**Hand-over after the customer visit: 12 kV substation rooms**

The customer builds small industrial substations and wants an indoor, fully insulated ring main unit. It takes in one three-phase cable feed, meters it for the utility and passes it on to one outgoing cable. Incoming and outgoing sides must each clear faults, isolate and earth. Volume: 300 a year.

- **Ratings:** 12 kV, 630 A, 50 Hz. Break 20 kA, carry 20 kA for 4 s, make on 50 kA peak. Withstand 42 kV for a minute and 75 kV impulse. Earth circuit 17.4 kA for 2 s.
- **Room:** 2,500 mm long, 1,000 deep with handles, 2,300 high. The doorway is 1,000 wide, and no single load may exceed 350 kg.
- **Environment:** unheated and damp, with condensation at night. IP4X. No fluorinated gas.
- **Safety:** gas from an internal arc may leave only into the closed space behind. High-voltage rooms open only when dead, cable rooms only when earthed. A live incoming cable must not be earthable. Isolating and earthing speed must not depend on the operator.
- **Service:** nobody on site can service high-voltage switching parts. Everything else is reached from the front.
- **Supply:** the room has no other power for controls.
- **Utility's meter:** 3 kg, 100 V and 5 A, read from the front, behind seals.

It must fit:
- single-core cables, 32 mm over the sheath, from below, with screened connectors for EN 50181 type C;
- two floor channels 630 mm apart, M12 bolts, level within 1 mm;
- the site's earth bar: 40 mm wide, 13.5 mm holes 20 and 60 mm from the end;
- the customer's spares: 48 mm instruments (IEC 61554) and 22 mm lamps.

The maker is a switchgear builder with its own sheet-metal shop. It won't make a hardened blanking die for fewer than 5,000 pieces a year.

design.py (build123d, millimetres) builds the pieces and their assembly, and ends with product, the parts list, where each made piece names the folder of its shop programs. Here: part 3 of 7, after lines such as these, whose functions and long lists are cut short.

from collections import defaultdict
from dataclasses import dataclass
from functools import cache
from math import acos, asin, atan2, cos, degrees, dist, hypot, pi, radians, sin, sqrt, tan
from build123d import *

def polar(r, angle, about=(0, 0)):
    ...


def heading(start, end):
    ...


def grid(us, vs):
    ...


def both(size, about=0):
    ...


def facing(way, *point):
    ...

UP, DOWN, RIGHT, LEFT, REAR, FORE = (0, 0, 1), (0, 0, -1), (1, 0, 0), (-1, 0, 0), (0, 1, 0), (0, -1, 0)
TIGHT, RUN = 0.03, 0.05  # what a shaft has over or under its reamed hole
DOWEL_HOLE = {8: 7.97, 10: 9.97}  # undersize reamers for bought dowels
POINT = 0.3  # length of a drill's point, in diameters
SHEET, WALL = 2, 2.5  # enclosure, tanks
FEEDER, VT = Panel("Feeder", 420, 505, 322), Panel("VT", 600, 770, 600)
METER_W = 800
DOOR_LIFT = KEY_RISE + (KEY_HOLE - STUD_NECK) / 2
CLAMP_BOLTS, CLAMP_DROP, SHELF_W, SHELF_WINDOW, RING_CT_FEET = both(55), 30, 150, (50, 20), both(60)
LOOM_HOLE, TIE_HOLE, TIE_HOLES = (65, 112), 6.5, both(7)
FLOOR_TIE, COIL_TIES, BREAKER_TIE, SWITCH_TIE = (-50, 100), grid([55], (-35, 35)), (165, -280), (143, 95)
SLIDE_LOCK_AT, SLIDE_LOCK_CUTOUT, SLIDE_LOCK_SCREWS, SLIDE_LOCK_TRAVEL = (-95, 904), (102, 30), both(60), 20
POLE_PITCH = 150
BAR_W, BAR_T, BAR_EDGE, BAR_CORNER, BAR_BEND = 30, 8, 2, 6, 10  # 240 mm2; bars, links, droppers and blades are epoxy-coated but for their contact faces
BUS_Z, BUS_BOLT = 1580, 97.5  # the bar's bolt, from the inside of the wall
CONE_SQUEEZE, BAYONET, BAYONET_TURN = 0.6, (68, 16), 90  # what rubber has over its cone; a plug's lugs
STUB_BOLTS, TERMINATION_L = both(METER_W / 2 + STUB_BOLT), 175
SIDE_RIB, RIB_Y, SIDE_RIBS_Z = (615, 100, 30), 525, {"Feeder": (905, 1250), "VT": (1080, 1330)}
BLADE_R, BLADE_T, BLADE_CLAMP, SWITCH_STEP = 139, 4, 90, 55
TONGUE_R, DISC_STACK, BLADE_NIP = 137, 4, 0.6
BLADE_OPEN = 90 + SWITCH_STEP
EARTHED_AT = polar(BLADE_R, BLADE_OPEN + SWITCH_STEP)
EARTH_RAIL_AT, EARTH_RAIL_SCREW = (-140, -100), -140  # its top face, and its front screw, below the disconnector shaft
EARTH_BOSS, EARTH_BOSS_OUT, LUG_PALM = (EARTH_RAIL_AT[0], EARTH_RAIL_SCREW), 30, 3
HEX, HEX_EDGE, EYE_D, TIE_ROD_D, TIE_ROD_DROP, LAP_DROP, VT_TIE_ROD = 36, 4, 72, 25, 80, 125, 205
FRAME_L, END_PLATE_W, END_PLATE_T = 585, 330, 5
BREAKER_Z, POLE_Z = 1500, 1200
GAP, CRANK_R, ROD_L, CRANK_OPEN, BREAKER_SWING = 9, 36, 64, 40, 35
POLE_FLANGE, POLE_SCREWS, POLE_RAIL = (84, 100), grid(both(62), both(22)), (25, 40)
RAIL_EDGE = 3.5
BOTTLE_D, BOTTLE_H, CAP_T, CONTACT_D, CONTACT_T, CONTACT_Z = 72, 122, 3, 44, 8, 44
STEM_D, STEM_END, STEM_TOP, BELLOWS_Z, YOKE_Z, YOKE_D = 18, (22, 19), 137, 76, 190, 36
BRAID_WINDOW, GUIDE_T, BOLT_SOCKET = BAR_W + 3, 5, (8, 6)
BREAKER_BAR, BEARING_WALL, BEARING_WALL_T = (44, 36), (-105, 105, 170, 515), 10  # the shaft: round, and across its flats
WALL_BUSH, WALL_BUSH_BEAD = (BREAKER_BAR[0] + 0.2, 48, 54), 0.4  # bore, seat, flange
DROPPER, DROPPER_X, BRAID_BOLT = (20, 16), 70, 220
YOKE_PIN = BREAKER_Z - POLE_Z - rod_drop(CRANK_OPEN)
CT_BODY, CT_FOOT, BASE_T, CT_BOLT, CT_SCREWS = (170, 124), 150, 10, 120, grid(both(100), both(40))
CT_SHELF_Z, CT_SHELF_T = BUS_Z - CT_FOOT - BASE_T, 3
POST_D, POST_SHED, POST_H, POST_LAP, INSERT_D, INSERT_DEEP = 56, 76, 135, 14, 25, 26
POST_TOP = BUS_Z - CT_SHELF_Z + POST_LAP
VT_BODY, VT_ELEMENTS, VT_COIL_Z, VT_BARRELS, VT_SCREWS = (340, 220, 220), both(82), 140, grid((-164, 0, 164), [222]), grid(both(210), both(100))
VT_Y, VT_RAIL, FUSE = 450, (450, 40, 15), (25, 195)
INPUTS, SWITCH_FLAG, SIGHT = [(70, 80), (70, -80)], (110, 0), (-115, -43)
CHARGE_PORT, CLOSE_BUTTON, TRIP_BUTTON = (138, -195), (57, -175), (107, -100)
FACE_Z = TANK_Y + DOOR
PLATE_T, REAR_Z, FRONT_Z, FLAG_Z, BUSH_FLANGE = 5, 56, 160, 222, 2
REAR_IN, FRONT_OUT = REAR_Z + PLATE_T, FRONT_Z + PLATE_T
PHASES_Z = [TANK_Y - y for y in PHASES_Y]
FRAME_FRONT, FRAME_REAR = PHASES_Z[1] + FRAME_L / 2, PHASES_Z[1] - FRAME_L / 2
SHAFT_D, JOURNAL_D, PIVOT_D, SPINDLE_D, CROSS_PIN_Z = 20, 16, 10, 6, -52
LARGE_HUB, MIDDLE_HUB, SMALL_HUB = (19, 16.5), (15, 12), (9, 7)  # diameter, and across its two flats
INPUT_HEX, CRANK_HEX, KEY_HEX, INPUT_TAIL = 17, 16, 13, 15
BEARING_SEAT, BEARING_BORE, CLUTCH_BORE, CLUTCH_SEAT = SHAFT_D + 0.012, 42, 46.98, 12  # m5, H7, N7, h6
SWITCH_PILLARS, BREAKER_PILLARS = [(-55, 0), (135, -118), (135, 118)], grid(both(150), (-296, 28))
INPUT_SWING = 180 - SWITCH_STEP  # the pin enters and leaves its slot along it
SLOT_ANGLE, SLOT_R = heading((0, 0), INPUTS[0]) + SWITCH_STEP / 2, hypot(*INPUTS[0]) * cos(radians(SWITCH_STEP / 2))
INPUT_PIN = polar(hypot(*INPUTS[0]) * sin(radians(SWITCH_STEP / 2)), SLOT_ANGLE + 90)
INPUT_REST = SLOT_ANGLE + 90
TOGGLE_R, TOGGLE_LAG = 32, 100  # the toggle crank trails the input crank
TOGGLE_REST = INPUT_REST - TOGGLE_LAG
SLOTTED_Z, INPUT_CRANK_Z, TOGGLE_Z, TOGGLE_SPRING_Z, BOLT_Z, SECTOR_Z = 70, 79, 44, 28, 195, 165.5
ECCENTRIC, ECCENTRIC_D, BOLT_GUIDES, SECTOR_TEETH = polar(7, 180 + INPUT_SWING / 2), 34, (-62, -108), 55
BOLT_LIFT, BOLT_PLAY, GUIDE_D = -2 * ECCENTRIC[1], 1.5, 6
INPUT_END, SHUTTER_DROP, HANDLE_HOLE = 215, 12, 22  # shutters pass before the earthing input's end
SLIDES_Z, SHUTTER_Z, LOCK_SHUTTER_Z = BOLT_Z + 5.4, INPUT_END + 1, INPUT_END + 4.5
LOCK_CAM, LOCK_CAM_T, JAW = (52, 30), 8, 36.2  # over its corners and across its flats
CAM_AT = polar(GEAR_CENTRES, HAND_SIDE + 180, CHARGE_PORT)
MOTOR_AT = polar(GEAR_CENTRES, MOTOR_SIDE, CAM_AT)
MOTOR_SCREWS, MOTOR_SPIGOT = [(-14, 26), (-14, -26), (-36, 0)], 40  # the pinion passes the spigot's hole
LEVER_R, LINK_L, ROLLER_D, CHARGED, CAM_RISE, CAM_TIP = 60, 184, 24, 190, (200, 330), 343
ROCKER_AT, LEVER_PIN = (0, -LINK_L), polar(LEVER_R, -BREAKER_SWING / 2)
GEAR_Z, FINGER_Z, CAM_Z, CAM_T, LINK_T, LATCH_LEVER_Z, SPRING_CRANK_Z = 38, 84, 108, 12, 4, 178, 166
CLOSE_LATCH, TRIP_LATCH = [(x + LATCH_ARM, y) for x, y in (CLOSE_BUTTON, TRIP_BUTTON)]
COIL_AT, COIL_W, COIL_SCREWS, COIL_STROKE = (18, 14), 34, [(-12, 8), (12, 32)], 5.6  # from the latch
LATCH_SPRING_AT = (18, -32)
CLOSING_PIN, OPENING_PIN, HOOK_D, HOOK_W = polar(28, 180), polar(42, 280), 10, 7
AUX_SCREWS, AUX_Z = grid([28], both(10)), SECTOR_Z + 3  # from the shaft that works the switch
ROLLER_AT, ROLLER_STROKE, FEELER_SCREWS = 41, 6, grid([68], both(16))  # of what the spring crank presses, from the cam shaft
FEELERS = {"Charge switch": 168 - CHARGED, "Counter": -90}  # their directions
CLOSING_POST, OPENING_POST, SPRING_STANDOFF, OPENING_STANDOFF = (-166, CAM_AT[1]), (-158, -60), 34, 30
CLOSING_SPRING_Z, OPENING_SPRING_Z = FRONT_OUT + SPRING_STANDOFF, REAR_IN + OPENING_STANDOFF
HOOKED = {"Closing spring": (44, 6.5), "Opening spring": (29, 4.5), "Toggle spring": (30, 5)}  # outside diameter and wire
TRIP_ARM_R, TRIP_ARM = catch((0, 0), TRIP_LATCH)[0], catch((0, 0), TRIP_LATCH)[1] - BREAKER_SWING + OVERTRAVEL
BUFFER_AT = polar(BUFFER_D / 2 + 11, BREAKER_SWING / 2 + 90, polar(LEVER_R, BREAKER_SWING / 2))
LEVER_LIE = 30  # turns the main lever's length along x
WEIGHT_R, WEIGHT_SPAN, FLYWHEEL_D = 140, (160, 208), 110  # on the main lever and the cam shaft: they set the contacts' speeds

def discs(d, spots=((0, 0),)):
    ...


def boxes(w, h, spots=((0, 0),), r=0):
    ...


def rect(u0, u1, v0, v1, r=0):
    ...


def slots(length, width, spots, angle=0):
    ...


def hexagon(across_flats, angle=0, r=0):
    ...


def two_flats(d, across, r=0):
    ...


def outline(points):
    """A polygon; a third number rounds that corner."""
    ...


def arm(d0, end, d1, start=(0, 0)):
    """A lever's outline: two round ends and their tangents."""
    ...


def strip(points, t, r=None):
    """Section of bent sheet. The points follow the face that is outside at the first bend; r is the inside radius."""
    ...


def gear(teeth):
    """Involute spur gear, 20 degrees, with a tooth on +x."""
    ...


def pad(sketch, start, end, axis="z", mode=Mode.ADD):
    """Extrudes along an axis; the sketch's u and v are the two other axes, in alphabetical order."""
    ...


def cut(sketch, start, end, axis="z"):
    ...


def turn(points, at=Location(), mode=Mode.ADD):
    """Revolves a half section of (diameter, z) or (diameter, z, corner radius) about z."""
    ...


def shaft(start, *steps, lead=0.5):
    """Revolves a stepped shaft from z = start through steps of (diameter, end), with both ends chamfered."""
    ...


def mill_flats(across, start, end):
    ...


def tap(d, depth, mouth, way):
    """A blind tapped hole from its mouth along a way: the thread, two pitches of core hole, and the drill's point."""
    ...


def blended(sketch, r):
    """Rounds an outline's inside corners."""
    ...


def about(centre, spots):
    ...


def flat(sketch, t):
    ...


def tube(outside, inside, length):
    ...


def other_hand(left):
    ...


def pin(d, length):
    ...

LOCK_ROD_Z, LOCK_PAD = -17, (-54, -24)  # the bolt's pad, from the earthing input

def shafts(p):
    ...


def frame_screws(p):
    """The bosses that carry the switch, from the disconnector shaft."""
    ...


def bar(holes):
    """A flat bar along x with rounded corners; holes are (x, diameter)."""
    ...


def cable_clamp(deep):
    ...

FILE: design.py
@cache
def make_cable_clamp():
    return cable_clamp(26)


@cache
def make_ring_ct():
    with BuildPart() as piece:
        turn([(50, 0), (100, 0), (100, 50, 5), (50, 50, 5)])
        pad(boxes(24, 138, r=4) - discs(60), 0, 3)
        pad(discs(4.8, grid([0], RING_CT_FEET)), -6, 0)
        pad(discs(9.5, grid([0], RING_CT_FEET)), 3, 6.5)
        cut(boxes(10, 1.2, grid([0], RING_CT_FEET)), 5, 6.5)
        pad(discs(7, grid(both(9), [-38])), 50, 57)
    return piece.part


# ---------------------------------------------------------------- instrument transformers
# A current transformer has its primary bar on the x axis.
CT_CORE, CT_WINDING = (92, 62, 70), (102, 52, 80)  # outside, inside, length
CT_TURNS, VT_VOLTS_A_TURN = 120, 0.625
LEAD_OUT = 8  # sleeve over the secondary leads
CT_TERMINALS, VT_TERMINALS = grid(both(11), [12 - CT_FOOT]), grid(range(-45, 46, 18), [20])  # S1, S2; a, b, c at 100 V and at 220 V
CT_ANCHORS, VT_ANCHORS = grid(both(60), both(35)), grid(both(140), both(80))


def anchors(spots, top, mode):
    """Countersunk holes in a base, which the resin fills."""
    for at in spots:
        turn([(0, 0), (12, 0), (12, 4 - BASE_T), (20, -BASE_T), (0, -BASE_T)], Pos(*at, top), mode)


def terminal_block(spots, face):
    """Three quarters sunk in the resin, whose face is on y = face."""
    (left, z), (right, _) = spots[0], spots[-1]
    pad(rect(left - 10, right + 10, z - 9, z + 9, 2), face - 6, face + 18, "y")
    pad(discs(5, spots), face - 8, face - 6, "y")
    pad(discs(9, spots), face - 11, face - 8, "y")


@cache
def make_ct_terminals():
    face, z = -CT_BODY[1] / 2, CT_TERMINALS[0][1]
    with BuildPart() as piece:
        terminal_block(CT_TERMINALS, face)
        pad(boxes(LEAD_OUT + 2, LEAD_OUT, [(0, z)], 2), face, LEAD_OUT / 2 + 1, "y")
        pad(discs(LEAD_OUT), z, -CT_CORE[0] / 2)
    return piece.part


@cache
def make_ct_primary():
    return bar([(x, 11) for x in both(CT_BOLT)])


def ct_ring(size, mode=Mode.ADD):
    pad(discs(size[0]) - discs(size[1]), *both(size[2] / 2), "x", mode)


@cache
def make_ct_core():
    with BuildPart() as piece:
        ct_ring(CT_CORE)
    return piece.part


@cache
def make_ct_winding():
    """120 turns: 600 A to 5 A."""
    with BuildPart() as piece:
        ct_ring(CT_WINDING)
        ct_ring(CT_CORE, Mode.SUBTRACT)
        cut(discs(LEAD_OUT), -CT_WINDING[0] / 2, -CT_CORE[0] / 2 + 1)  # start and finish
    return piece.part


@cache
def make_ct_body():
    length, half = CT_BODY[0], CT_BODY[1] / 2
    with BuildPart() as piece:
        pad(discs(2 * half) + rect(-half, half, -CT_FOOT, 0), *both(length / 2), "x")
        for z in (-80, -100, -120):  # creepage grooves
            cut(boxes(length + 2, 2 * half + 2) - boxes(length - 20, 2 * half - 20, r=10), z - 5, z + 5)
        ct_ring(CT_WINDING, Mode.SUBTRACT)
        cut(boxes(BAR_T, BAR_W, r=BAR_EDGE), *both(length / 2), "x")
        add(make_ct_terminals(), mode=Mode.SUBTRACT)
        anchors(CT_ANCHORS, -CT_FOOT, Mode.ADD)
    return piece.part


@cache
def make_ct_base():
    with BuildPart() as piece:
        pad(boxes(230, CT_BODY[1], r=6) - discs(8, CT_SCREWS), 0, BASE_T)
        anchors(CT_ANCHORS, BASE_T, Mode.SUBTRACT)
    return piece.part


@cache
def make_ct_shelf():
    """Carries both current transformers and the post insulator; air and the VT's leads pass its windows."""
    edge, half = POLE_PITCH + 65, METER_W / 2 - SHEET
    with BuildPart() as piece:
        pad(strip([(-edge, -45), (-edge, 0), (edge, 0), (edge, -45)], CT_SHELF_T), -half, half, "x")
        cut(discs(9, [(0, 0)] + [at for y in both(POLE_PITCH) for at in about((0, y), CT_SCREWS)]), -CT_SHELF_T, 0)
        cut(boxes(150, 180, [(90 - half, 0)], 20) + rect(STUB_BOLTS[1] - 45, half - 30, *both(edge - 20), 20), -CT_SHELF_T, 0)
    return piece.part


def post_insert(length):
    """Its half section, from the outer end on z = 0; the resin locks in a knurl."""
    return [(0, 0), (INSERT_D, 0), (INSERT_D, length, 5), (0, length)]


@cache
def make_post_foot():
    with BuildPart() as piece:
        turn(post_insert(INSERT_DEEP))
        tap(8, 14, (0, 0, 0), UP)
    return piece.part


@cache
def make_post_head():
    """The middle bar is bolted to its flat."""
    with BuildPart() as piece:
        turn(post_insert(POST_TOP - POST_H + INSERT_DEEP))
        cut(rect(BAR_T / 2, INSERT_D, *both(INSERT_D)), 0, POST_LAP + BAR_W / 2 + 1)
        cut(discs(8, [(0, POST_LAP)]), *both(INSERT_D), "x")
    return piece.part


POST_HEAD_AT = Plane((0, 0, POST_TOP), x_dir=REAR, z_dir=DOWN).location


@cache
def make_post_insulator():
    """Halves the span of the middle bar, on which 50 kA peak bear with 3.3 kN a metre."""
    sheds = [point for z in range(30, POST_H - 10, 28) for point in ((POST_D, z - 7, 3), (POST_SHED, z - 3, 2), (POST_SHED, z + 3, 2), (POST_D, z + 7, 3))]
    with BuildPart() as piece:
        turn([(0, 0), (POST_SHED, 0), (POST_SHED, 8, 2), (POST_D, 13, 3), *sheds, (POST_D, POST_H, 6), (0, POST_H)])
        for end in (Location(), facing(DOWN, 0, 0, POST_H)):
            turn(post_insert(INSERT_DEEP), end, Mode.SUBTRACT)
    return piece.part


# A voltage transformer is two elements in V; it stands on z = 0, with its fuse caps toward -y.
VT_SECONDARY, VT_PRIMARY, VT_CORE_Z, BARREL_END = (12, 80), (140, 108, 60), VT_COIL_Z - 50, 120


def vt_core(x=0, mode=Mode.ADD):
    """60 x 40 of wound strip: 0.62 V a turn at 1.2 T."""
    middle = [(0, VT_CORE_Z)]
    pad(boxes(174, 140, middle, 45) - boxes(94, 60, middle, 5), x - 30, x + 30, "x", mode)


def vt_secondary(x=0, mode=Mode.ADD):
    build, length = VT_SECONDARY
    pad(Pos(x, VT_COIL_Z) * (boxes(60 + 2 * build, 40 + 2 * build, r=build) - boxes(60, 40)), *both(length / 2), "y", mode)


def vt_primary(x=0, mode=Mode.ADD):
    outside, inside, length = VT_PRIMARY
    pad(Pos(x, VT_COIL_Z) * (discs(outside) - discs(inside)), *both(length / 2), "y", mode)


@cache
def make_vt_core():
    with BuildPart() as piece:
        vt_core()
    return piece.part


@cache
def make_vt_secondary():
    """160 turns for 100 V, 352 for 220 V."""
    with BuildPart() as piece:
        vt_secondary()
    return piece.part


@cache
def make_vt_primary():
    """16,000 turns for 10 kV."""
    with BuildPart() as piece:
        vt_primary()
    return piece.part


FUSE_FRONT, FUSE_CONE, FUSE_LEAD = 12 - BARREL_END, (50, 44, 50), (75, 66)  # the cone: foot, tip, length; the lead: over the axis, before the barrel
VT_LEADS = [Pos(x, 0, VT_COIL_Z) * Rot(0, lean, 0) for x, lean in grid(VT_ELEMENTS, both(45))]


@cache
def make_vt_lead():
    """From a primary's end to a fuse contact; the coil's axis on y."""
    y, reach = FUSE_FRONT + FUSE[1] + 12, dist((VT_ELEMENTS[0], VT_COIL_Z), VT_BARRELS[0]) - 3
    with BuildPart() as piece:
        pad(strip([(VT_PRIMARY[2] / 2, 60), (y, 60), (y, reach)], 2, 6), -1.5, 1.5, "x")
    return piece.part


@cache
def make_vt_terminals():
    face, limbs = -VT_BODY[1] / 2, both(VT_ELEMENTS[1] - 30 - VT_SECONDARY[0] / 2)
    with BuildPart() as piece:
        terminal_block(VT_TERMINALS, face)
        fused = [(x, z + 20) for x, z in (VT_TERMINALS[k] for k in (0, 2, 3))]  # 4 A in a, c and L; b and N are earthed
        pad(rect(fused[0][0] - 10, fused[-1][0] + 10, fused[0][1] - 14, fused[0][1] + 9, 2), face - 6, face + 18, "y")
        pad(discs(13, fused), face - 14, face - 6, "y")
        top = VT_COIL_Z + LEAD_OUT / 2
        for x in limbs:
            pad(strip([(-VT_SECONDARY[1] / 2, top), (face + 8, top), (face + 8, VT_TERMINALS[0][1])], LEAD_OUT), *both(LEAD_OUT / 2, x), "x")
    return piece.part


@cache
def make_vt_body():
    w, deep, high = VT_BODY
    with BuildPart() as piece:
        pad(boxes(w, deep, r=15), 0, high)
        pad(discs(60, VT_BARRELS), -BARREL_END, BARREL_END, "y")
        for u, v in VT_BARRELS:
            turn([(0, 0), (FUSE_CONE[0], 0), (FUSE_CONE[1], FUSE_CONE[2]), (0, FUSE_CONE[2])], facing(FORE, u, -BARREL_END, v))
        cut(discs(FUSE[0] + 1, VT_BARRELS), -BARREL_END - FUSE_CONE[2], FUSE_FRONT + FUSE[1] + 10, "y")
        for x in VT_ELEMENTS:
            vt_core(x, Mode.SUBTRACT)
            vt_secondary(x, Mode.SUBTRACT)
            vt_primary(x, Mode.SUBTRACT)
        add([at * make_vt_lead() for at in VT_LEADS] + [make_vt_terminals()], mode=Mode.SUBTRACT)
        anchors(VT_ANCHORS, 0, Mode.ADD)
    return piece.part


@cache
def make_vt_base():
    with BuildPart() as piece:
        pad(boxes(VT_RAIL[0], 240, r=6) - discs(11, VT_SCREWS), 0, BASE_T)
        cut(slots(70, 25, grid(both(VT_BODY[0] / 2 + 28), [0]), 90), 0, BASE_T)  # for the slings
        anchors(VT_ANCHORS, BASE_T, Mode.SUBTRACT)
    return piece.part


@cache
def make_fuse_contact():
    return pin(FUSE[0] + 1, 10)


@cache
def make_vt_fuse():
    """Clipped in a screened elbow, which grips the barrel's cone: nothing live can be touched."""
    foot, tip, length = FUSE_CONE
    with BuildPart() as piece:
        shaft(-12 - FUSE[1], (FUSE[0], -12), (20, length + 4), lead=2)
        turn([(foot - CONE_SQUEEZE, 0), (66, 0), (66, 86, 10), (0, 86), (0, length), (tip - CONE_SQUEEZE, length)])
        turn([(0, 20), (30, 20), (30, 50), (20, FUSE_LEAD[0]), (0, FUSE_LEAD[0])], facing(REAR, 0, 0, FUSE_LEAD[1]))
    return piece.part


def vt_rail_taps():
    return [(x, 0) for x, _ in VT_SCREWS[::2]]


@cache
def make_vt_rail():
    return flat(boxes(*VT_RAIL[:2]) - discs(10, vt_rail_taps()), VT_RAIL[2])


# ---------------------------------------------------------------- switch frame and disconnector
STACK = BAR_T + 2 * BLADE_T  # two blades on their terminal, or a crank
POLE_RAILS = grid(both(POLE_SCREWS[-1][0]), [POLE_Z + POLE_FLANGE[0] - POLE_RAIL[1] / 2 - FEEDER.switch])
EARTH_FOOT, EARTH_TAIL = 52, 30
EARTH_TAIL_SCREW = (EARTH_RAIL_AT[0], EARTH_RAIL_AT[1] + EARTH_TAIL)


def tie_rods(p):
    return [(0, -TIE_ROD_DROP)] + [(0, VT_TIE_ROD)] * (p is VT)


def end_plate(p, rear=False):
    """The front one is bolted to the tank's bosses. The rear one lets a socket through to those bolts, and its ears ride on the side ribs."""
    axes, ribs = about((0, -p.switch), shafts(p)), SIDE_RIBS_Z[p.kind][-1] - p.switch
    top = VT_TIE_ROD + 20 if p is VT else axes[1][1] + 45
    with BuildPart() as piece:
        pad(rect(*both(END_PLATE_W / 2), -162, top, 14), 0, END_PLATE_T)
        if rear:
            pad(boxes(2 * p.inner - 6, SIDE_RIB[1] + 40, [(0, ribs)], 5), 0, END_PLATE_T)
            cut(boxes(2 * SIDE_RIB[2] + 1, SIDE_RIB[1] + 0.6, grid(both(p.inner), [ribs]), 2), 0, END_PLATE_T)
            cut(discs(20, frame_screws(p)) + discs(9, [EARTH_TAIL_SCREW]), 0, END_PLATE_T)
        else:
            cut(discs(9, frame_screws(p)) + discs(64, [SIGHT]), 0, END_PLATE_T)
        cut(discs(SHAFT_D + 4, axes) + discs(9, tie_rods(p)) + discs(26, [EARTH_BOSS]) + discs(36, [(0, -LAP_DROP)]), 0, END_PLATE_T)
        if p is FEEDER:
            cut(discs(9, POLE_RAILS) + rect(-120, 120, 280, 420, 30), 0, END_PLATE_T)
    return piece.part


@cache
def make_feeder_end_plate():
    return end_plate(FEEDER)


@cache
def make_vt_end_plate():
    return end_plate(VT)


@cache
def make_feeder_rear_end_plate():
    return end_plate(FEEDER, rear=True)


@cache
def make_vt_rear_end_plate():
    return end_plate(VT, rear=True)


def bearing_wall_holes():
    return discs(WALL_BUSH[1], [(0, BREAKER_Z - FEEDER.switch)]) + boxes(POLE_RAIL[0] + 0.2, POLE_RAIL[1] + 0.2, POLE_RAILS, RAIL_EDGE)


@cache
def make_bearing_wall():
    """Parts two poles, and ties the breaker shaft to the pole rails: the contact springs bend the two apart by 0.3 at most."""
    return flat(rect(*BEARING_WALL, 20) - bearing_wall_holes(), BEARING_WALL_T)


@cache
def make_wall_bush():
    """Snaps into a bearing wall, whose rear face is on z = 0; greased for life with PFPE."""
    (bore, outside, flange), neck = WALL_BUSH, BEARING_WALL_T + 0.2
    bead = outside + 2 * WALL_BUSH_BEAD
    with BuildPart() as piece:
        turn([(bore, -BUSH_FLANGE), (flange, -BUSH_FLANGE), (flange, 0), (outside, 0), (outside, neck), (bead, neck), (bead, neck + 0.5),
              (outside - 1, neck + 2.5), (bore, neck + 2.5)])
    return piece.part


def tapped_ends():
    tap(8, 20, (0, 0, 0), UP)
    tap(8, 20, (0, 0, FRAME_L), DOWN)


@cache
def make_tie_rod():
    with BuildPart() as piece:
        shaft(0, (TIE_ROD_D, FRAME_L))
        tapped_ends()
    return piece.part


def pole_rail_taps():
    return [z - FRAME_REAR + dz for z in PHASES_Z for _, dz in POLE_SCREWS[:2]]


@cache
def make_pole_rail():
    with BuildPart() as piece:
        pad(boxes(*POLE_RAIL, r=RAIL_EDGE), 0, FRAME_L)
        tapped_ends()
        for z in pole_rail_taps():
            tap(8, 24, (0, POLE_RAIL[1] / 2, z), FORE)
    return piece.part


def insulating_shaft(section):
    with BuildPart() as piece:
        pad(section, FRAME_REAR + 0.5, FRAME_FRONT - 0.5)
        shaft(FRAME_REAR - 7, (SHAFT_D - RUN, FRAME_REAR + 2))
        cut(discs(SHAFT_D), CROSS_PIN_Z - 22, FRAME_FRONT)
        cut(discs(DOWEL_HOLE[8], [(0, CROSS_PIN_Z)]), *both(HEX), "x")
    return piece.part


@cache
def make_switch_shaft():
    return insulating_shaft(hexagon(HEX, 30, HEX_EDGE))


@cache
def make_breaker_shaft():
    """Its flats drive the cranks; its round lands, on which the contact springs bear, run in the bearing walls' bushes."""
    return insulating_shaft(two_flats(*BREAKER_BAR, HEX_EDGE))


@cache
def make_shaft_sleeve():
    """Spaces the phases along the shaft; its sheds lengthen the creepage path. The bore has draft from both ends."""
    length = POLE_PITCH - STACK
    sheds = [point for z in range(27, 108, 20) for point in ((49, z - 1.5, 1), (62, z - 1), (62, z + 1), (49, z + 1.5, 1))]
    with BuildPart() as piece:
        turn([(43, 0), (49, 0), *sheds, (49, length), (43, length), (40.6, length / 2)])
    return piece.part


@cache
def make_blade():
    with BuildPart() as piece:
        pad(blended(discs(EYE_D) + arm(BAR_W, (BLADE_R, 0), BAR_W), 10), 0, BLADE_T)
        cut(hexagon(HEX + 0.2, 30, HEX_EDGE) + discs(8.2, [(BLADE_CLAMP, 0)]), 0, BLADE_T)
    return piece.part


FIELD_CAP = [(28, 0, 1), (28, 15, 9), (0, 15)]


@cache
def make_field_cap():
    """Screws the disc spring down on the blades, and rounds the field there."""
    with BuildPart() as piece:
        turn([(0, 0), *FIELD_CAP])
        tap(6, 9, (0, 0, 0), UP)
    return piece.part


@cache
def make_field_cap_stud():
    """Between contacts, its shoulder takes the disc spring, so that the blades stay apart."""
    shoulder, tip = BLADE_NIP - STACK, -STACK - DISC_STACK - 7
    with BuildPart() as piece:
        turn([(0, tip), (4.6, tip), (6, tip + 0.7), (6, -STACK - 1.5), (4.6, -STACK - 1.5), (4.6, shoulder), (8, shoulder), (8, 0), *FIELD_CAP])
    return piece.part


@cache
def make_disc_spring():
    """Four in series, pressed 1.2 of their 2 mm: 400 N."""
    return tube(18, 6.2, DISC_STACK)


@cache
def make_pivot_terminal():
    with BuildPart() as piece:
        pad(arm(EYE_D, (0, -LAP_DROP), 44), 0, BAR_T)
        cut(discs(41) + discs(TIE_ROD_D + 0.3, [(0, -TIE_ROD_DROP)]) + discs(11, [(0, -LAP_DROP)]), 0, BAR_T)
    return piece.part


LEAD_IN = BAR_T / 4 / tan(radians(30))


def lead_in(edge, middle, way):
    """Section of the two bevels that spread the blades: at a tongue's edge, with the metal on the side of way."""
    sides = [outline([(edge, middle + s * BAR_T / 4), (edge, middle + s * BAR_T / 2), (edge + way * LEAD_IN, middle + s * BAR_T / 2)]) for s in (-1, 1)]
    return Sketch() + sides


LIVE_TONGUE = (-BAR_W / 2 - 5, BAR_W / 2, TONGUE_R, BLADE_R + 25)


@cache
def make_live_contact():
    """Hangs from the VT panel's busbar; measured from the disconnector shaft."""
    bolt = (0, BUS_Z - VT.switch)
    with BuildPart() as piece:
        pad(rect(*LIVE_TONGUE, 4) + arm(BAR_W, bolt, BAR_W, (0, TONGUE_R + 18)) + discs(52, [(0, VT_TIE_ROD)]), 0, BAR_T)
        cut(discs(TIE_ROD_D + 0.3, [(0, VT_TIE_ROD)]) + discs(11, [bolt]), 0, BAR_T)
        cut(lead_in(LIVE_TONGUE[0], BAR_T / 2, 1), *LIVE_TONGUE[2:], "y")
    return piece.part


EARTH_TONGUE = EARTHED_AT[1] - EARTH_RAIL_AT[1] + 8


def earth_angle():
    """Its foot on y = 0, its tongue about z = 0."""
    with BuildPart() as piece:
        pad(strip([(EARTH_TONGUE, BAR_T / 2), (0, BAR_T / 2), (0, -EARTH_FOOT)], BAR_T, BAR_BEND), *both(BAR_W / 2), "x")
    return piece.part


@cache
def make_earth_contact():
    with BuildPart() as piece:
        add(earth_angle())
        cut(lead_in(EARTH_TONGUE, 0, -1), *both(BAR_W / 2), "x")
    return piece.part


EARTH_RAIL_END = EARTH_RAIL_SCREW - EARTH_RAIL_AT[1]


@cache
def make_earth_rail():
    end = EARTH_RAIL_END - 16
    with BuildPart() as piece:
        pad(strip([(end, FRAME_L), (0, FRAME_L), (0, BAR_T), (EARTH_TAIL + 18, BAR_T)], BAR_T, BAR_BEND), *both(BAR_W / 2), "x")
        cut(discs(8, [(0, EARTH_TAIL)]), 0, BAR_T)
        cut(discs(9, [(0, EARTH_RAIL_END)]), FRAME_L - BAR_T, FRAME_L)
    return piece.part


# ---------------------------------------------------------------- breaker pole
# Upright, with the interrupter's lower end on z = 0, and open.
STEM_Z = CONTACT_Z + GAP + CONTACT_T
SEAT_Z = STEM_TOP + BAR_T
SPRING_Z, YOKE_FORK = SEAT_Z + 3, YOKE_Z + 11
TONGUE_FLANK, TONGUE_ROOT = [(-17, BAR_T / 4), (-11, BAR_T / 2), (17, BAR_T / 2)], -11


@cache
def make_envelope():
    top = BOTTLE_H - CAP_T
    with BuildPart() as piece:
        turn([(60, CAP_T), (BOTTLE_D, CAP_T), (BOTTLE_D, top), (60, top), (60, 58), (56.1, 56), (56.1, 50), (60, 48)])
    return piece.part


@cache
def make_fixed_end_cap():
    return tube(BOTTLE_D, 20, CAP_T)

@cache
def make_moving_end_cap():
    return tube(BOTTLE_D, 23, CAP_T)


@cache
def make_vapour_shield():
    return tube(56, 54, 64)


@cache
def make_bellows():
    """Brazed to the stem's collar and to the moving end cap."""
    return tube(36, 25, BOTTLE_H - CAP_T - BELLOWS_Z)


def arc_slots():
    """They drive the arc round the rim."""
    for angle in range(0, 360, 90):
        cut(Rot(0, 0, angle) * slots(24, 2.5, [(14, 12)]), -1, CONTACT_T + 1)


@cache
def make_contact_disc():
    with BuildPart() as piece:
        turn([(0, 2.1), (12, 2.1), (12, 0), (CONTACT_D, 0, 1), (CONTACT_D, CONTACT_T, 2.5), (0, CONTACT_T)])
        arc_slots()
    return piece.part


@cache
def make_moving_contact_disc():
    """Of the other hand: face to face, the petals of the two lie over each other."""
    return other_hand(make_contact_disc())


@cache
def make_fixed_stem():
    """Its lower end is the disconnector's live tongue."""
    tip = FEEDER.switch + TONGUE_R - POLE_Z
    with BuildPart() as piece:
        turn([(0, tip), (32, tip, 6), (32, 0), (0, 0)])
        shaft(-1, (19.9, CONTACT_Z - CONTACT_T), (11.9, CONTACT_Z - CONTACT_T + 2))
        for s in (-1, 1):
            cut(outline([(x, s * y) for x, y in TONGUE_FLANK + [(17, 17), (-17, 17)]]), tip, TONGUE_ROOT)
    return piece.part


@cache
def make_moving_stem():
    with BuildPart() as piece:
        shaft(STEM_Z - 2, (11.9, STEM_Z), (STEM_D, BELLOWS_Z - 3), (38, BELLOWS_Z), (STEM_END[0], STEM_TOP))  # the collar shields the bellows
        mill_flats(STEM_END[1], BOTTLE_H - 1, STEM_TOP)
        tap(10, 20, (0, 0, STEM_TOP), DOWN)
    return piece.part


def guide_bore():
    """The corners are cleared, for the stem's sharp edges."""
    d, across = (size + 2 * RUN for size in STEM_END)
    return two_flats(d, across) + discs(4, grid(both(sqrt(d**2 - across**2) / 2), both(across / 2 - 1)))


@cache
def make_stem_guide():
    """Keyed in the housing's window, it holds the stem by its flats, so that no torque reaches the bellows."""
    return flat(boxes(60, BRAID_WINDOW - 0.1, r=3) - guide_bore(), GUIDE_T)


@cache
def make_pole_housing():
    sheds = [point for z in (8, 30) for point in ((88, z - 6), (97, z - 3, 2), (97, z + 3, 2), (88, z + 6))]
    with BuildPart() as piece:
        turn([(0, -10), (88, -10, 6), *sheds, (88, BOTTLE_H + 4), (58, 150), (56, YOKE_Z + 12, 3), (0, YOKE_Z + 12)])
        pad(boxes(150, 68, r=10), *POLE_FLANGE)
        turn([(0, -10), (60, -10), (60, 0), (BOTTLE_D, 0), (BOTTLE_D, BOTTLE_H), (YOKE_D + 0.3, BOTTLE_H), (YOKE_D + 0.3, YOKE_Z + 12), (0, YOKE_Z + 12)], mode=Mode.SUBTRACT)
        cut(rect(*both(BRAID_WINDOW / 2), BOTTLE_H, SPRING_Z + 6), -50, 50, "x")  # window for the guide and the braid
        cut(discs(9, POLE_SCREWS), *POLE_FLANGE)
    return piece.part


@cache
def make_braid():
    x = DROPPER_X + DROPPER[0] / 2 + BAR_T
    with BuildPart() as piece:
        pad(strip([(-14, STEM_TOP), (x, STEM_TOP), (x, BRAID_BOLT + 15)], BAR_T, 28), *both(BAR_W / 2), "y")
        cut(discs(10.5), STEM_TOP, SEAT_Z)
        cut(discs(9, [(BAR_T / 2 - DROPPER[1] / 2, BRAID_BOLT)]), x - BAR_T, x, "x")
    return piece.part


@cache
def make_spring_seat():
    """Pressed flat by the bolt's shoulder, it keeps the braid's joint tight."""
    return tube(35, 10.2, SPRING_Z - SEAT_Z)


@cache
def make_contact_spring():
    """Presses the contacts together with 1700 N when wiped."""
    return tube(34, 22, YOKE_Z - SPRING_Z)


@cache
def make_spring_bolt():
    with BuildPart() as piece:
        shaft(STEM_TOP - 16, (10, SPRING_Z), (12.9, YOKE_Z + 5), (18, YOKE_Z + 9.5), lead=1)
        across, floor = BOLT_SOCKET[0], YOKE_Z + 9.5 - BOLT_SOCKET[1]  # for a key at 35 N m
        cut(hexagon(across), floor, YOKE_Z + 9.5)
        turn([(0, floor), (across - 0.2, floor), (across - 0.2, floor - 1), (0, floor - 1 - POINT * (across - 0.2))], mode=Mode.SUBTRACT)
    return piece.part


@cache
def make_yoke():
    top = YOKE_Z + 32
    with BuildPart() as piece:
        shaft(YOKE_Z, (YOKE_D, top), lead=1)
        cut(discs(13), YOKE_Z, top)
        cut(discs(19), YOKE_Z + 5, top)
        cut(boxes(YOKE_D, BAR_T + 0.4), YOKE_FORK, top)
        cut(discs(DOWEL_HOLE[8], [(0, YOKE_PIN)]), *both(YOKE_D / 2), "y")
    return piece.part


@cache
def make_insulating_rod():
    return flat(arm(18, (ROD_L, 0), 18) - discs(8.1, [(0, 0), (ROD_L, 0)]), BAR_T)


CRANK_FORK = CRANK_R - 10.5


def crank_bore():
    return two_flats(*(size + 0.1 for size in BREAKER_BAR), HEX_EDGE)


@cache
def make_pole_crank():
    with BuildPart() as piece:
        pad(arm(62, (CRANK_R, 0), 22), *both(STACK / 2))
        cut(crank_bore() + discs(DOWEL_HOLE[8], [(CRANK_R, 0)]), *both(STACK / 2))
        cut(rect(CRANK_FORK, CRANK_R + 12, -30, 30), *both(BAR_T / 2 + 0.2))
    return piece.part


# ---------------------------------------------------------------- parts of both drives
SHOULDERS = (REAR_IN + BUSH_FLANGE, FRONT_Z - BUSH_FLANGE)
KEY_END = FACE_Z - 5
BEARING_COVER = 36  # hole in a rear plate, which clears the bearing's inner ring


@cache
def make_pillar():
    with BuildPart() as piece:
        shaft(REAR_Z - 12, (8, REAR_IN + 1), lead=0.8)
        pad(hexagon(INPUT_HEX), REAR_IN, FRONT_Z)
        tap(8, 16, (0, 0, FRONT_Z), DOWN)
    return piece.part


def seat(hub, end):
    """A shaft's step that takes a pressed hub."""
    return (hub[0] + TIGHT, end)


def drive_shaft(start, length, pin_angle, nose, nose_z):
    """Pinned in the switch shaft; passes seal and bearing, and carries a lever on two flats."""
    shaft(CROSS_PIN_Z - 20, (SHAFT_D - RUN, 0), (BEARING_SEAT, REAR_Z), (SHAFT_D - RUN, start), seat(LARGE_HUB, start + length),
          (LARGE_HUB[0] - 0.5, SHOULDERS[1]), (JOURNAL_D, nose_z[0]), seat(nose, nose_z[1]))
    turn([(SHAFT_D + 1, start - 4), (SHAFT_D + 1, start), (LARGE_HUB[0] + TIGHT, start)], mode=Mode.SUBTRACT)  # leads the seal's lip on
    mill_flats(LARGE_HUB[1], start, SHOULDERS[1])
    mill_flats(nose[1], *nose_z)
    with Locations(Pos(0, 0, CROSS_PIN_Z) * Rot(0, 0, pin_angle) * Rot(0, 90, 0)):
        Cylinder(DOWEL_HOLE[8] / 2, 2 * SHAFT_D, mode=Mode.SUBTRACT)


def mill_hexagon(across, start, end):
    cut(discs(2 * INPUT_HEX) - hexagon(across + TIGHT), start, end)


def hook_pin(d, shank, reach):
    """Its shank below z = 0; a spring's hook lies in the groove at reach."""
    shaft(-shank, (d, 0), (14, reach - HOOK_W / 2), (HOOK_D, reach + HOOK_W / 2), (14, reach + 6))


def hook_reach(spring):
    """From a pin's axis to the middle of the wire that is hooked round it."""
    return (HOOK_D + HOOKED[spring][1]) / 2


def tension_spring(spring, a, b):
    (outer, wire), length = HOOKED[spring], dist(a, b) + 2 * hook_reach(spring)
    bore, eyes = outer - 2 * wire, grid([0], both((length - outer + wire) / 2, length / 2))
    with BuildPart() as piece:
        pad(discs(outer) - discs(bore), bore, length - bore)
        pad((discs(outer, eyes) - discs(bore, eyes)) & rect(*both(outer), 0, length), *both(wire / 2), "y")
    return piece.part


@cache
def make_spring_post():
    with BuildPart() as piece:
        hook_pin(PIVOT_D, PLATE_T, SPRING_STANDOFF)
    return piece.part


@cache
def make_opening_post():
    with BuildPart() as piece:
        hook_pin(PIVOT_D, PLATE_T, OPENING_STANDOFF)
    return piece.part


def captive_screws(spots, top):
    pad(discs(4, spots), FRONT_Z, FRONT_OUT)
    pad(discs(7, spots), top, top + 3)


AUX_TERMINALS = grid(both(9), [AUX_Z + z for z in (10, 19, 28)])  # three contacts on top and three below


@cache
def make_auxiliary_switch():
    """Stands on the front plate, round the shaft that works it."""
    with BuildPart() as piece:
        pad(boxes(40, 40, r=5), AUX_Z + 3, AUX_Z + 35)
        pad(rect(19, 36, -17, 17, 3), FRONT_OUT, AUX_Z + 10)
        pad(discs(6, AUX_TERMINALS), -23, 23, "y")
        captive_screws(AUX_SCREWS, AUX_Z + 10)
        turn([(0, 0), (20.4, 0), (20.4, 5.8), (29, 5.8), (29, 32.2), (20.4, 32.2), (20.4, 35), (0, 35)], Pos(0, 0, AUX_Z), Mode.SUBTRACT)
    return piece.part


@cache
def make_auxiliary_rotor():
    with BuildPart() as piece:
        shaft(AUX_Z, (20, AUX_Z + 6), (28, AUX_Z + 32), (20, AUX_Z + 36))
        cut(two_flats(*(size + 2 * RUN for size in MIDDLE_HUB)), AUX_Z, AUX_Z + 36)
    return piece.part


FEELER_AXIS = [(0, SPRING_CRANK_Z + 6)]


def feeler_case(end, high):
    """Lies on the front plate, with its plunger toward the cam shaft at the origin."""
    start = ROLLER_AT + 15
    pad(rect(start, end, -24, 24, 3), FRONT_OUT, FRONT_OUT + high)
    captive_screws(FEELER_SCREWS, FRONT_OUT + high)
    cut(boxes(8.2, 8.2, FEELER_AXIS), start, start + 8, "x")
    cut(boxes(11.2, 11.2, FEELER_AXIS), start + 8, start + 12 + ROLLER_STROKE, "x")


@cache
def make_roller_plunger():
    with BuildPart() as piece:
        pad(discs(12, [(ROLLER_AT, 0)]), *both(2, FEELER_AXIS[0][1]))
        pad(boxes(8, 8, FEELER_AXIS), ROLLER_AT - 2, ROLLER_AT + 23, "x")
        pad(boxes(11, 11, FEELER_AXIS), ROLLER_AT + 23, ROLLER_AT + 27, "x")
    return piece.part


CHARGE_SWITCH_END = 84


@cache
def make_charge_switch():
    """The spring crank presses it 0.3 mm a degree; at half stroke, 8 degrees past dead centre, it stops the motor and lights the yellow lamp."""
    with BuildPart() as piece:
        feeler_case(CHARGE_SWITCH_END, 17)
        pad(discs(7, about(FEELER_AXIS[0], grid((-15, 0, 15), [0]))), CHARGE_SWITCH_END, CHARGE_SWITCH_END + 3, "x")
    return piece.part


@cache
def make_counter():
    """The spring crank strikes it once at each closing."""
    with BuildPart() as piece:
        feeler_case(77, 24)
        cut(rect(59, 66, -11, 11), FRONT_OUT + 23, FRONT_OUT + 24)
    return piece.part


# ---------------------------------------------------------------- disconnector drive
TOGGLE_PIN = polar(TOGGLE_R, TOGGLE_REST)
GUIDES_AT, GUIDE_FLATS, FLAG_PIVOT = about(INPUTS[1], grid([0], BOLT_GUIDES)), (10, FRONT_OUT + 4, FRONT_OUT + 14), 7


def switch_plate():
    pad(outline([(-72, -40, 15), (20, -196, 15), (152, -196, 15), (152, 136, 15), (20, 136, 15), (-72, 40, 15)]), 0, PLATE_T)
    cut(discs(8.4, SWITCH_PILLARS), 0, PLATE_T)


@cache
def make_switch_rear_plate():
    play = 0.3
    short = degrees(play / TOGGLE_R)
    with BuildPart() as piece:
        switch_plate()
        cut(discs(BEARING_COVER) + discs(INPUT_TAIL, INPUTS), 0, PLATE_T)
        with BuildSketch():  # the toggle pins stop at the ends of these slots
            for s, at in zip((1, -1), INPUTS):
                with BuildLine(mode=Mode.PRIVATE) as path:
                    CenterArc(at, TOGGLE_R, s * (TOGGLE_REST + short), s * (INPUT_SWING - 2 * short))
                SlotArc(path.wire(), PIVOT_D + 2 * play)
        extrude(amount=PLATE_T, dir=(0, 0, 1), mode=Mode.SUBTRACT)
    return piece.part


@cache
def make_switch_front_plate():
    with BuildPart() as piece:
        switch_plate()
        cut(discs(JOURNAL_D + 4) + discs(JOURNAL_D, INPUTS) + discs(FLAG_PIVOT, [SWITCH_FLAG]), 0, PLATE_T)
        cut(discs(6, GUIDES_AT) + discs(4, about(SWITCH_FLAG, AUX_SCREWS)) + discs(TIE_HOLE, [SWITCH_TIE]), 0, PLATE_T)
    return piece.part


@cache
def make_switch_drive_shaft():
    with BuildPart() as piece:
        drive_shaft(SLOTTED_Z, 8, BLADE_OPEN, SMALL_HUB, (SECTOR_Z, SECTOR_Z + 4))
    return piece.part


@cache
def make_slotted_plate():
    """Either input's pin turns it one step. Its rim then bars the other pin, and its horns hold it in the middle."""
    inner = hypot(*INPUTS[0]) - hypot(*INPUT_PIN)
    plate = (discs(2 * SLOT_R - 11) & outline([(0, 0), polar(200, -SLOT_ANGLE), (200, 0), polar(200, SLOT_ANGLE)])) + discs(44)
    for s in (-1, 1):
        plate += Rot(0, 0, s * SLOT_ANGLE) * outline([(0, 0), (SLOT_R + 1, 0), (SLOT_R + 1, s * 17, 6), (0, s * 17)])
    with BuildPart() as piece:
        pad(blended(plate, 5), 0, 8)
        for s in (-1, 1):
            cut(arm(10.7, polar(SLOT_R + 10, s * SLOT_ANGLE), 10.7, polar(inner - 1, s * SLOT_ANGLE)), 0, 8)
            cut(Rot(0, 0, s * SLOT_ANGLE) * outline([(SLOT_R - 9, -s * 5), (SLOT_R, -s * 5), (SLOT_R, -s * 7)]), 0, 8)
        cut(two_flats(*LARGE_HUB), 0, 8)
    return piece.part


@cache
def make_input_shaft():
    """Turned from tempered hexagon bar; both cranks are pressed on from the rear, against shoulders."""
    with BuildPart() as piece:
        shaft(TOGGLE_Z, (INPUT_TAIL - RUN, REAR_IN + 0.1), (JOURNAL_D - RUN, INPUT_END))
        pad(hexagon(INPUT_HEX), REAR_IN + 0.1, FRONT_Z - 0.1)
        mill_hexagon(CRANK_HEX, TOGGLE_Z, INPUT_CRANK_Z + 10)
        mill_hexagon(KEY_HEX, TOGGLE_Z, TOGGLE_Z + 10)
        mill_hexagon(KEY_HEX, BOLT_Z - 1, INPUT_END)
    return piece.part


@cache
def make_input_crank():
    end = (hypot(*INPUT_PIN), 0)
    with BuildPart() as piece:
        pad(arm(34, end, 20) - hexagon(CRANK_HEX), 0, 10)
        turn([(0, -10), (PIVOT_D, -10, 1), (PIVOT_D, 0, 0.6), (14, 0), (14, 1), (0, 1)], Pos(*end))
    return piece.part


def toggle_crank(lag):
    """Its pin carries the spring at one end, and runs between the stops at the other."""
    reach = TOGGLE_SPRING_Z - TOGGLE_Z
    with BuildPart() as piece:
        pad(arm(28, (TOGGLE_R, 0), 20) - hexagon(KEY_HEX, lag), 0, 10)
        turn([(0, REAR_IN - TOGGLE_Z), (PIVOT_D, REAR_IN - TOGGLE_Z), (PIVOT_D, 10, 1), (17, 10), (17, 0), (14, 0, 1), (14, reach + 4),
              (HOOK_D, reach + 4, 1.5), (HOOK_D, reach - 4, 1.5), (17, reach - 4), (17, reach - 7), (0, reach - 7)], Pos(TOGGLE_R, 0))
    return piece.part


@cache
def make_toggle_crank():
    return toggle_crank(TOGGLE_LAG)


@cache
def make_earthing_toggle_crank():
    """The same casting, broached to the other hand."""
    return toggle_crank(-TOGGLE_LAG)


@cache
def make_hook_pin():
    with BuildPart() as piece:
        hook_pin(PIVOT_D + TIGHT, CAM_T, CAM_Z - OPENING_SPRING_Z)
    return piece.part


@cache
def make_toggle_spring():
    """From dead centre, with the blades still 80 mm off, its 18 J throw them home ahead of the handle, whose head has a quarter turn
    of lost motion. It holds each input at both ends with 8 N m or more."""
    return tension_spring("Toggle spring", *grid([0], both(INPUTS[0][1] + TOGGLE_PIN[1])))


@cache
def make_eccentric():
    return flat(discs(ECCENTRIC_D, [ECCENTRIC]) - hexagon(KEY_HEX, -INPUT_REST), 5)


TONGUE_TOP = FEEDER.door_top - FEEDER.switch - INPUTS[1][1]


def guide_slots(drop, lift):
    return slots(drop + lift + GUIDE_D + 0.3, GUIDE_D + 0.3, [(0, y + (drop - lift) / 2) for y in BOLT_GUIDES], 90)


@cache
def make_door_shutter():
    """Its ramp stands on the cable door's tongue, and only then is its hole before the earthing input. Without the door
    it drops and keeps the handle out; with the handle in, it keeps the door from being lifted."""
    head, face, knee, joggle = SHUTTER_Z + SHEET, SLIDES_Z - 0.2, TONGUE_TOP + 26, -38
    with BuildPart() as piece:
        pad(strip([(30, head), (joggle, head), (joggle, face), (knee, face), (TONGUE_TOP, face - 45)], SHEET), -18, 18, "x")
        cut(rect(-24, 6, TONGUE_TOP - 5, knee + 12, 3), face - 50, face)  # passes the door bolt's foot
        cut(discs(HANDLE_HOLE) + guide_slots(SHUTTER_DROP, DOOR_LIFT), face - SHEET, head)
    return piece.part


@cache
def make_lock_shutter():
    """On the earthing lock's bolt: it covers the earthing input until the cable is dead and the lock is slid back."""
    y, edge = SLIDE_LOCK_AT[1] - FEEDER.switch - INPUTS[1][1], SLIDE_LOCK_TRAVEL - HANDLE_HOLE / 2 - 1
    left, right = LOCK_PAD
    return flat(outline([(left, y - 6, 3), (right, y - 6, 3), (right, -30, 6), (edge, -16, 3), (edge, 16, 3), (right, 16, 6), (left, -30, 6)]), SHEET)


@cache
def make_door_bolt():
    """Stands just above the cable door's tongue until the earthing input lifts it; measured from that input."""
    foot = TONGUE_TOP + BOLT_PLAY
    with BuildPart() as piece:
        pad(boxes(68, ECCENTRIC_D + 18, [(0, ECCENTRIC[1])], 8), 0, 3)
        pad(outline([(-11, -25), (-11, foot + 45), (-4, foot + 30), (-4, foot), (4, foot), (4, foot + 30), (11, foot + 45), (11, -25)]), 0, 3)
        cut(boxes(52, ECCENTRIC_D + 0.2, [(0, ECCENTRIC[1])], 3), 0, 3)
        cut(guide_slots(0, BOLT_LIFT), 0, 3)
    return piece.part


@cache
def make_guide_post():
    with BuildPart() as piece:
        shaft(FRONT_Z - 1, (6, FRONT_OUT - 1.5), (4.6, FRONT_OUT), (12, BOLT_Z - 0.1), (GUIDE_D, SLIDES_Z), lead=0.3)
        mill_flats(*GUIDE_FLATS)
        tap(4, 12, (0, 0, SLIDES_Z), DOWN)
    return piece.part


@cache
def make_flag_sector():
    pitch = 360 / SECTOR_TEETH
    edges = [(k + 0.5) * pitch for k in (-11, -4, 3, 10)]
    with BuildPart() as piece:
        pad(Rot(0, 0, pitch / 4) * (outline([(0, 0)] + [polar(80, a) for a in edges]) & gear(SECTOR_TEETH)), 0, 3)
        pad(discs(20), 0, 3)
        cut(two_flats(*SMALL_HUB), 0, 3)
    return piece.part


CLIP_Z = FRONT_Z - 0.7


@cache
def make_switch_flag():
    with BuildPart() as piece:
        shaft(FRONT_Z - 1, (FLAG_PIVOT - RUN, SECTOR_Z - 0.3), seat(SMALL_HUB, AUX_Z), seat(MIDDLE_HUB, AUX_Z + 36), (18, FLAG_Z), (30, FLAG_Z + 3))
        mill_flats(SMALL_HUB[1], FRONT_Z, AUX_Z)
        mill_flats(MIDDLE_HUB[1], AUX_Z, AUX_Z + 36)
        cut(Rot(0, 0, 90 - SWITCH_STEP) * boxes(32, 5), FLAG_Z + 2, FLAG_Z + 3)  # upright when closed
    return piece.part


# ---------------------------------------------------------------- breaker drive
LATCHES = [CLOSE_LATCH, TRIP_LATCH]
BREAKER_PLATE_TAPS = AUX_SCREWS + [polar(hypot(*at), way + heading((0, 0), at), CAM_AT) for way in FEELERS.values() for at in FEELER_SCREWS]
BREAKER_PLATE_TAPS += [at for latch in LATCHES for at in about(latch, about(COIL_AT, COIL_SCREWS))]
LINKS_Z = (CAM_Z - 0.2 - LINK_T, CAM_Z + CAM_T + 0.2)
ROCKERS_Z = (LINKS_Z[0] - 0.2 - LINK_T, LINKS_Z[1] + LINK_T + 0.2)


def breaker_plate(post):
    left = post[0] - 12
    pad(outline([(left, -312, 10), (174, -312, 10), (174, 55, 10), (0, 55, 10), (-30, 46, 10), (left, 46, 10)]), 0, PLATE_T)
    cut(discs(8.4, BREAKER_PILLARS) + discs(JOURNAL_D, [CHARGE_PORT]) + discs(PIVOT_D, LATCHES + [ROCKER_AT]), 0, PLATE_T)


@cache
def make_breaker_rear_plate():
    with BuildPart() as piece:
        breaker_plate(OPENING_POST)
        cut(discs(BEARING_COVER) + discs(SHAFT_D + 4, [CAM_AT]) + discs(PIVOT_D + 0.2, [OPENING_POST, BUFFER_AT]), 0, PLATE_T)
        cut(discs(MOTOR_SPIGOT, [MOTOR_AT]) + discs(5, about(MOTOR_AT, MOTOR_SCREWS)), 0, PLATE_T)
    return piece.part


@cache
def make_breaker_front_plate():
    with BuildPart() as piece:
        breaker_plate(CLOSING_POST)
        cut(discs(JOURNAL_D + 4, [(0, 0), CAM_AT]) + discs(PIVOT_D + 0.2, [CLOSING_POST]) + discs(SPINDLE_D, [CLOSE_BUTTON, TRIP_BUTTON]), 0, PLATE_T)
        cut(discs(4, BREAKER_PLATE_TAPS) + discs(TIE_HOLE, [BREAKER_TIE] + [(x + side, y) for x, y in COIL_TIES for side in TIE_HOLES]), 0, PLATE_T)
        for latch in LATCHES:
            cut(discs(SPINDLE_D, about(latch, [LATCH_SPRING_AT])), 0, PLATE_T)
        cut(rect(-125, -30, -190, -80, 12), 0, PLATE_T)  # for inspection and greasing
    return piece.part


@cache
def make_breaker_drive_shaft():
    with BuildPart() as piece:
        drive_shaft(CAM_Z, CAM_T, 270 - CRANK_OPEN, MIDDLE_HUB, (AUX_Z, FLAG_Z))
        tap(5, 12, (0, 0, FLAG_Z), DOWN)
    return piece.part


@cache
def make_main_lever():
    """Three arms: for the link, for the opening spring, and the long one that rests on the trip half-shaft.
    Opposite them, a weight holds the opening speed to 1.1 m/s."""
    with BuildPart() as piece:
        trip_arm = Rot(0, 0, TRIP_ARM) * outline([(0, 0), (TRIP_ARM_R, 0), (TRIP_ARM_R - 1, 6), (0, 20)])
        with BuildSketch(mode=Mode.PRIVATE) as weight:
            Circle(WEIGHT_R)
            Polygon((0, 0), *[polar(2 * WEIGHT_R, a) for a in WEIGHT_SPAN], align=None, mode=Mode.INTERSECT)
            fillet(weight.vertices().sort_by_distance((0, 0, 0))[1:], 10)
        pad(Rot(0, 0, LEVER_LIE) * blended(arm(44, LEVER_PIN, 22) + arm(44, OPENING_PIN, 22) + trip_arm + weight.sketch, 6), 0, CAM_T)
        cut(Rot(0, 0, LEVER_LIE) * (two_flats(*LARGE_HUB) + discs(PIVOT_D + 0.1, [LEVER_PIN]) + discs(PIVOT_D, [OPENING_PIN])), 0, CAM_T)
    return piece.part


@cache
def make_drive_link():
    return flat(arm(20, (0, -LINK_L), 20) - discs(DOWEL_HOLE[10]) - discs(PIVOT_D + 0.1, [(0, -LINK_L)]), LINK_T)


@cache
def make_interlock_link():
    """Its tail passes the cam shaft. As the breaker closes, its jaw rises round the interlock cam, which enters only at the ends of its swing."""
    free = (INPUTS[0][0] - LEVER_PIN[0], FEEDER.switch + INPUTS[0][1] - BREAKER_Z - LEVER_PIN[1])
    floor = free[1] + 2 * LEVER_PIN[1] - LOCK_CAM[0] / 2 - 2
    knees = [(0, 0), (0, -LINK_L), (-26, -208), (-26, -262), free]
    with BuildPart() as piece:
        for start, end in zip(knees, knees[1:]):
            pad(arm(20, end, 20, start), 0, LINK_T)
        pad(discs(LOCK_CAM[0] + 28, [free]) + rect(*both(JAW / 2 + 15, free[0]), floor - 15, free[1], 12), 0, LINK_T)
        cut(discs(DOWEL_HOLE[10]) + discs(PIVOT_D + 0.1, [knees[1]]), 0, LINK_T)
        cut(discs(LOCK_CAM[0] + 2, [free]) + rect(*both(JAW / 2, free[0]), floor, free[1], 3), 0, LINK_T)
    return piece.part


@cache
def make_interlock_cam():
    """On the isolating input: one pair of flats stands upright when it is open, the other when it is closed."""
    corners, across = LOCK_CAM
    with BuildPart() as piece:
        pad(discs(corners) - hexagon(INPUT_HEX - TIGHT, INPUT_REST), 0, LOCK_CAM_T)
        for turned in (0, -INPUT_SWING):
            pad(Rot(0, 0, turned) * boxes(across, 2 * corners), 0, LOCK_CAM_T, mode=Mode.INTERSECT)
    return piece.part


@cache
def make_rocker_arm():
    return flat(arm(24, (LEVER_R, 0), 20) - discs(12) - discs(DOWEL_HOLE[10], [(LEVER_R, 0)]), LINK_T)


@cache
def make_cam_roller():
    return tube(ROLLER_D, PIVOT_D + RUN, CAM_T)


@cache
def make_rocker_shaft():
    with BuildPart() as piece:
        shaft(REAR_Z - 1, (PIVOT_D - RUN, REAR_IN + 0.1), (11.5, ROCKERS_Z[0] - 1), (12 + TIGHT, ROCKERS_Z[0] + LINK_T), (16, ROCKERS_Z[1]),
              (12 + TIGHT, ROCKERS_Z[1] + LINK_T + 1), (11.5, FRONT_Z - 0.1), (PIVOT_D - RUN, FRONT_OUT + 1))
    return piece.part


@cache
def make_cam_shaft():
    with BuildPart() as piece:
        shaft(GEAR_Z, (BEARING_SEAT, SHOULDERS[0]), (26, FINGER_Z), seat(LARGE_HUB, CAM_Z + CAM_T), (LARGE_HUB[0] - 0.5, SHOULDERS[1]),
              (JOURNAL_D, SPRING_CRANK_Z), seat(MIDDLE_HUB, SPRING_CRANK_Z + 10))
        mill_flats(LARGE_HUB[1], FINGER_Z, SHOULDERS[1])
        mill_flats(MIDDLE_HUB[1], SPRING_CRANK_Z, SPRING_CRANK_Z + 10)
    return piece.part
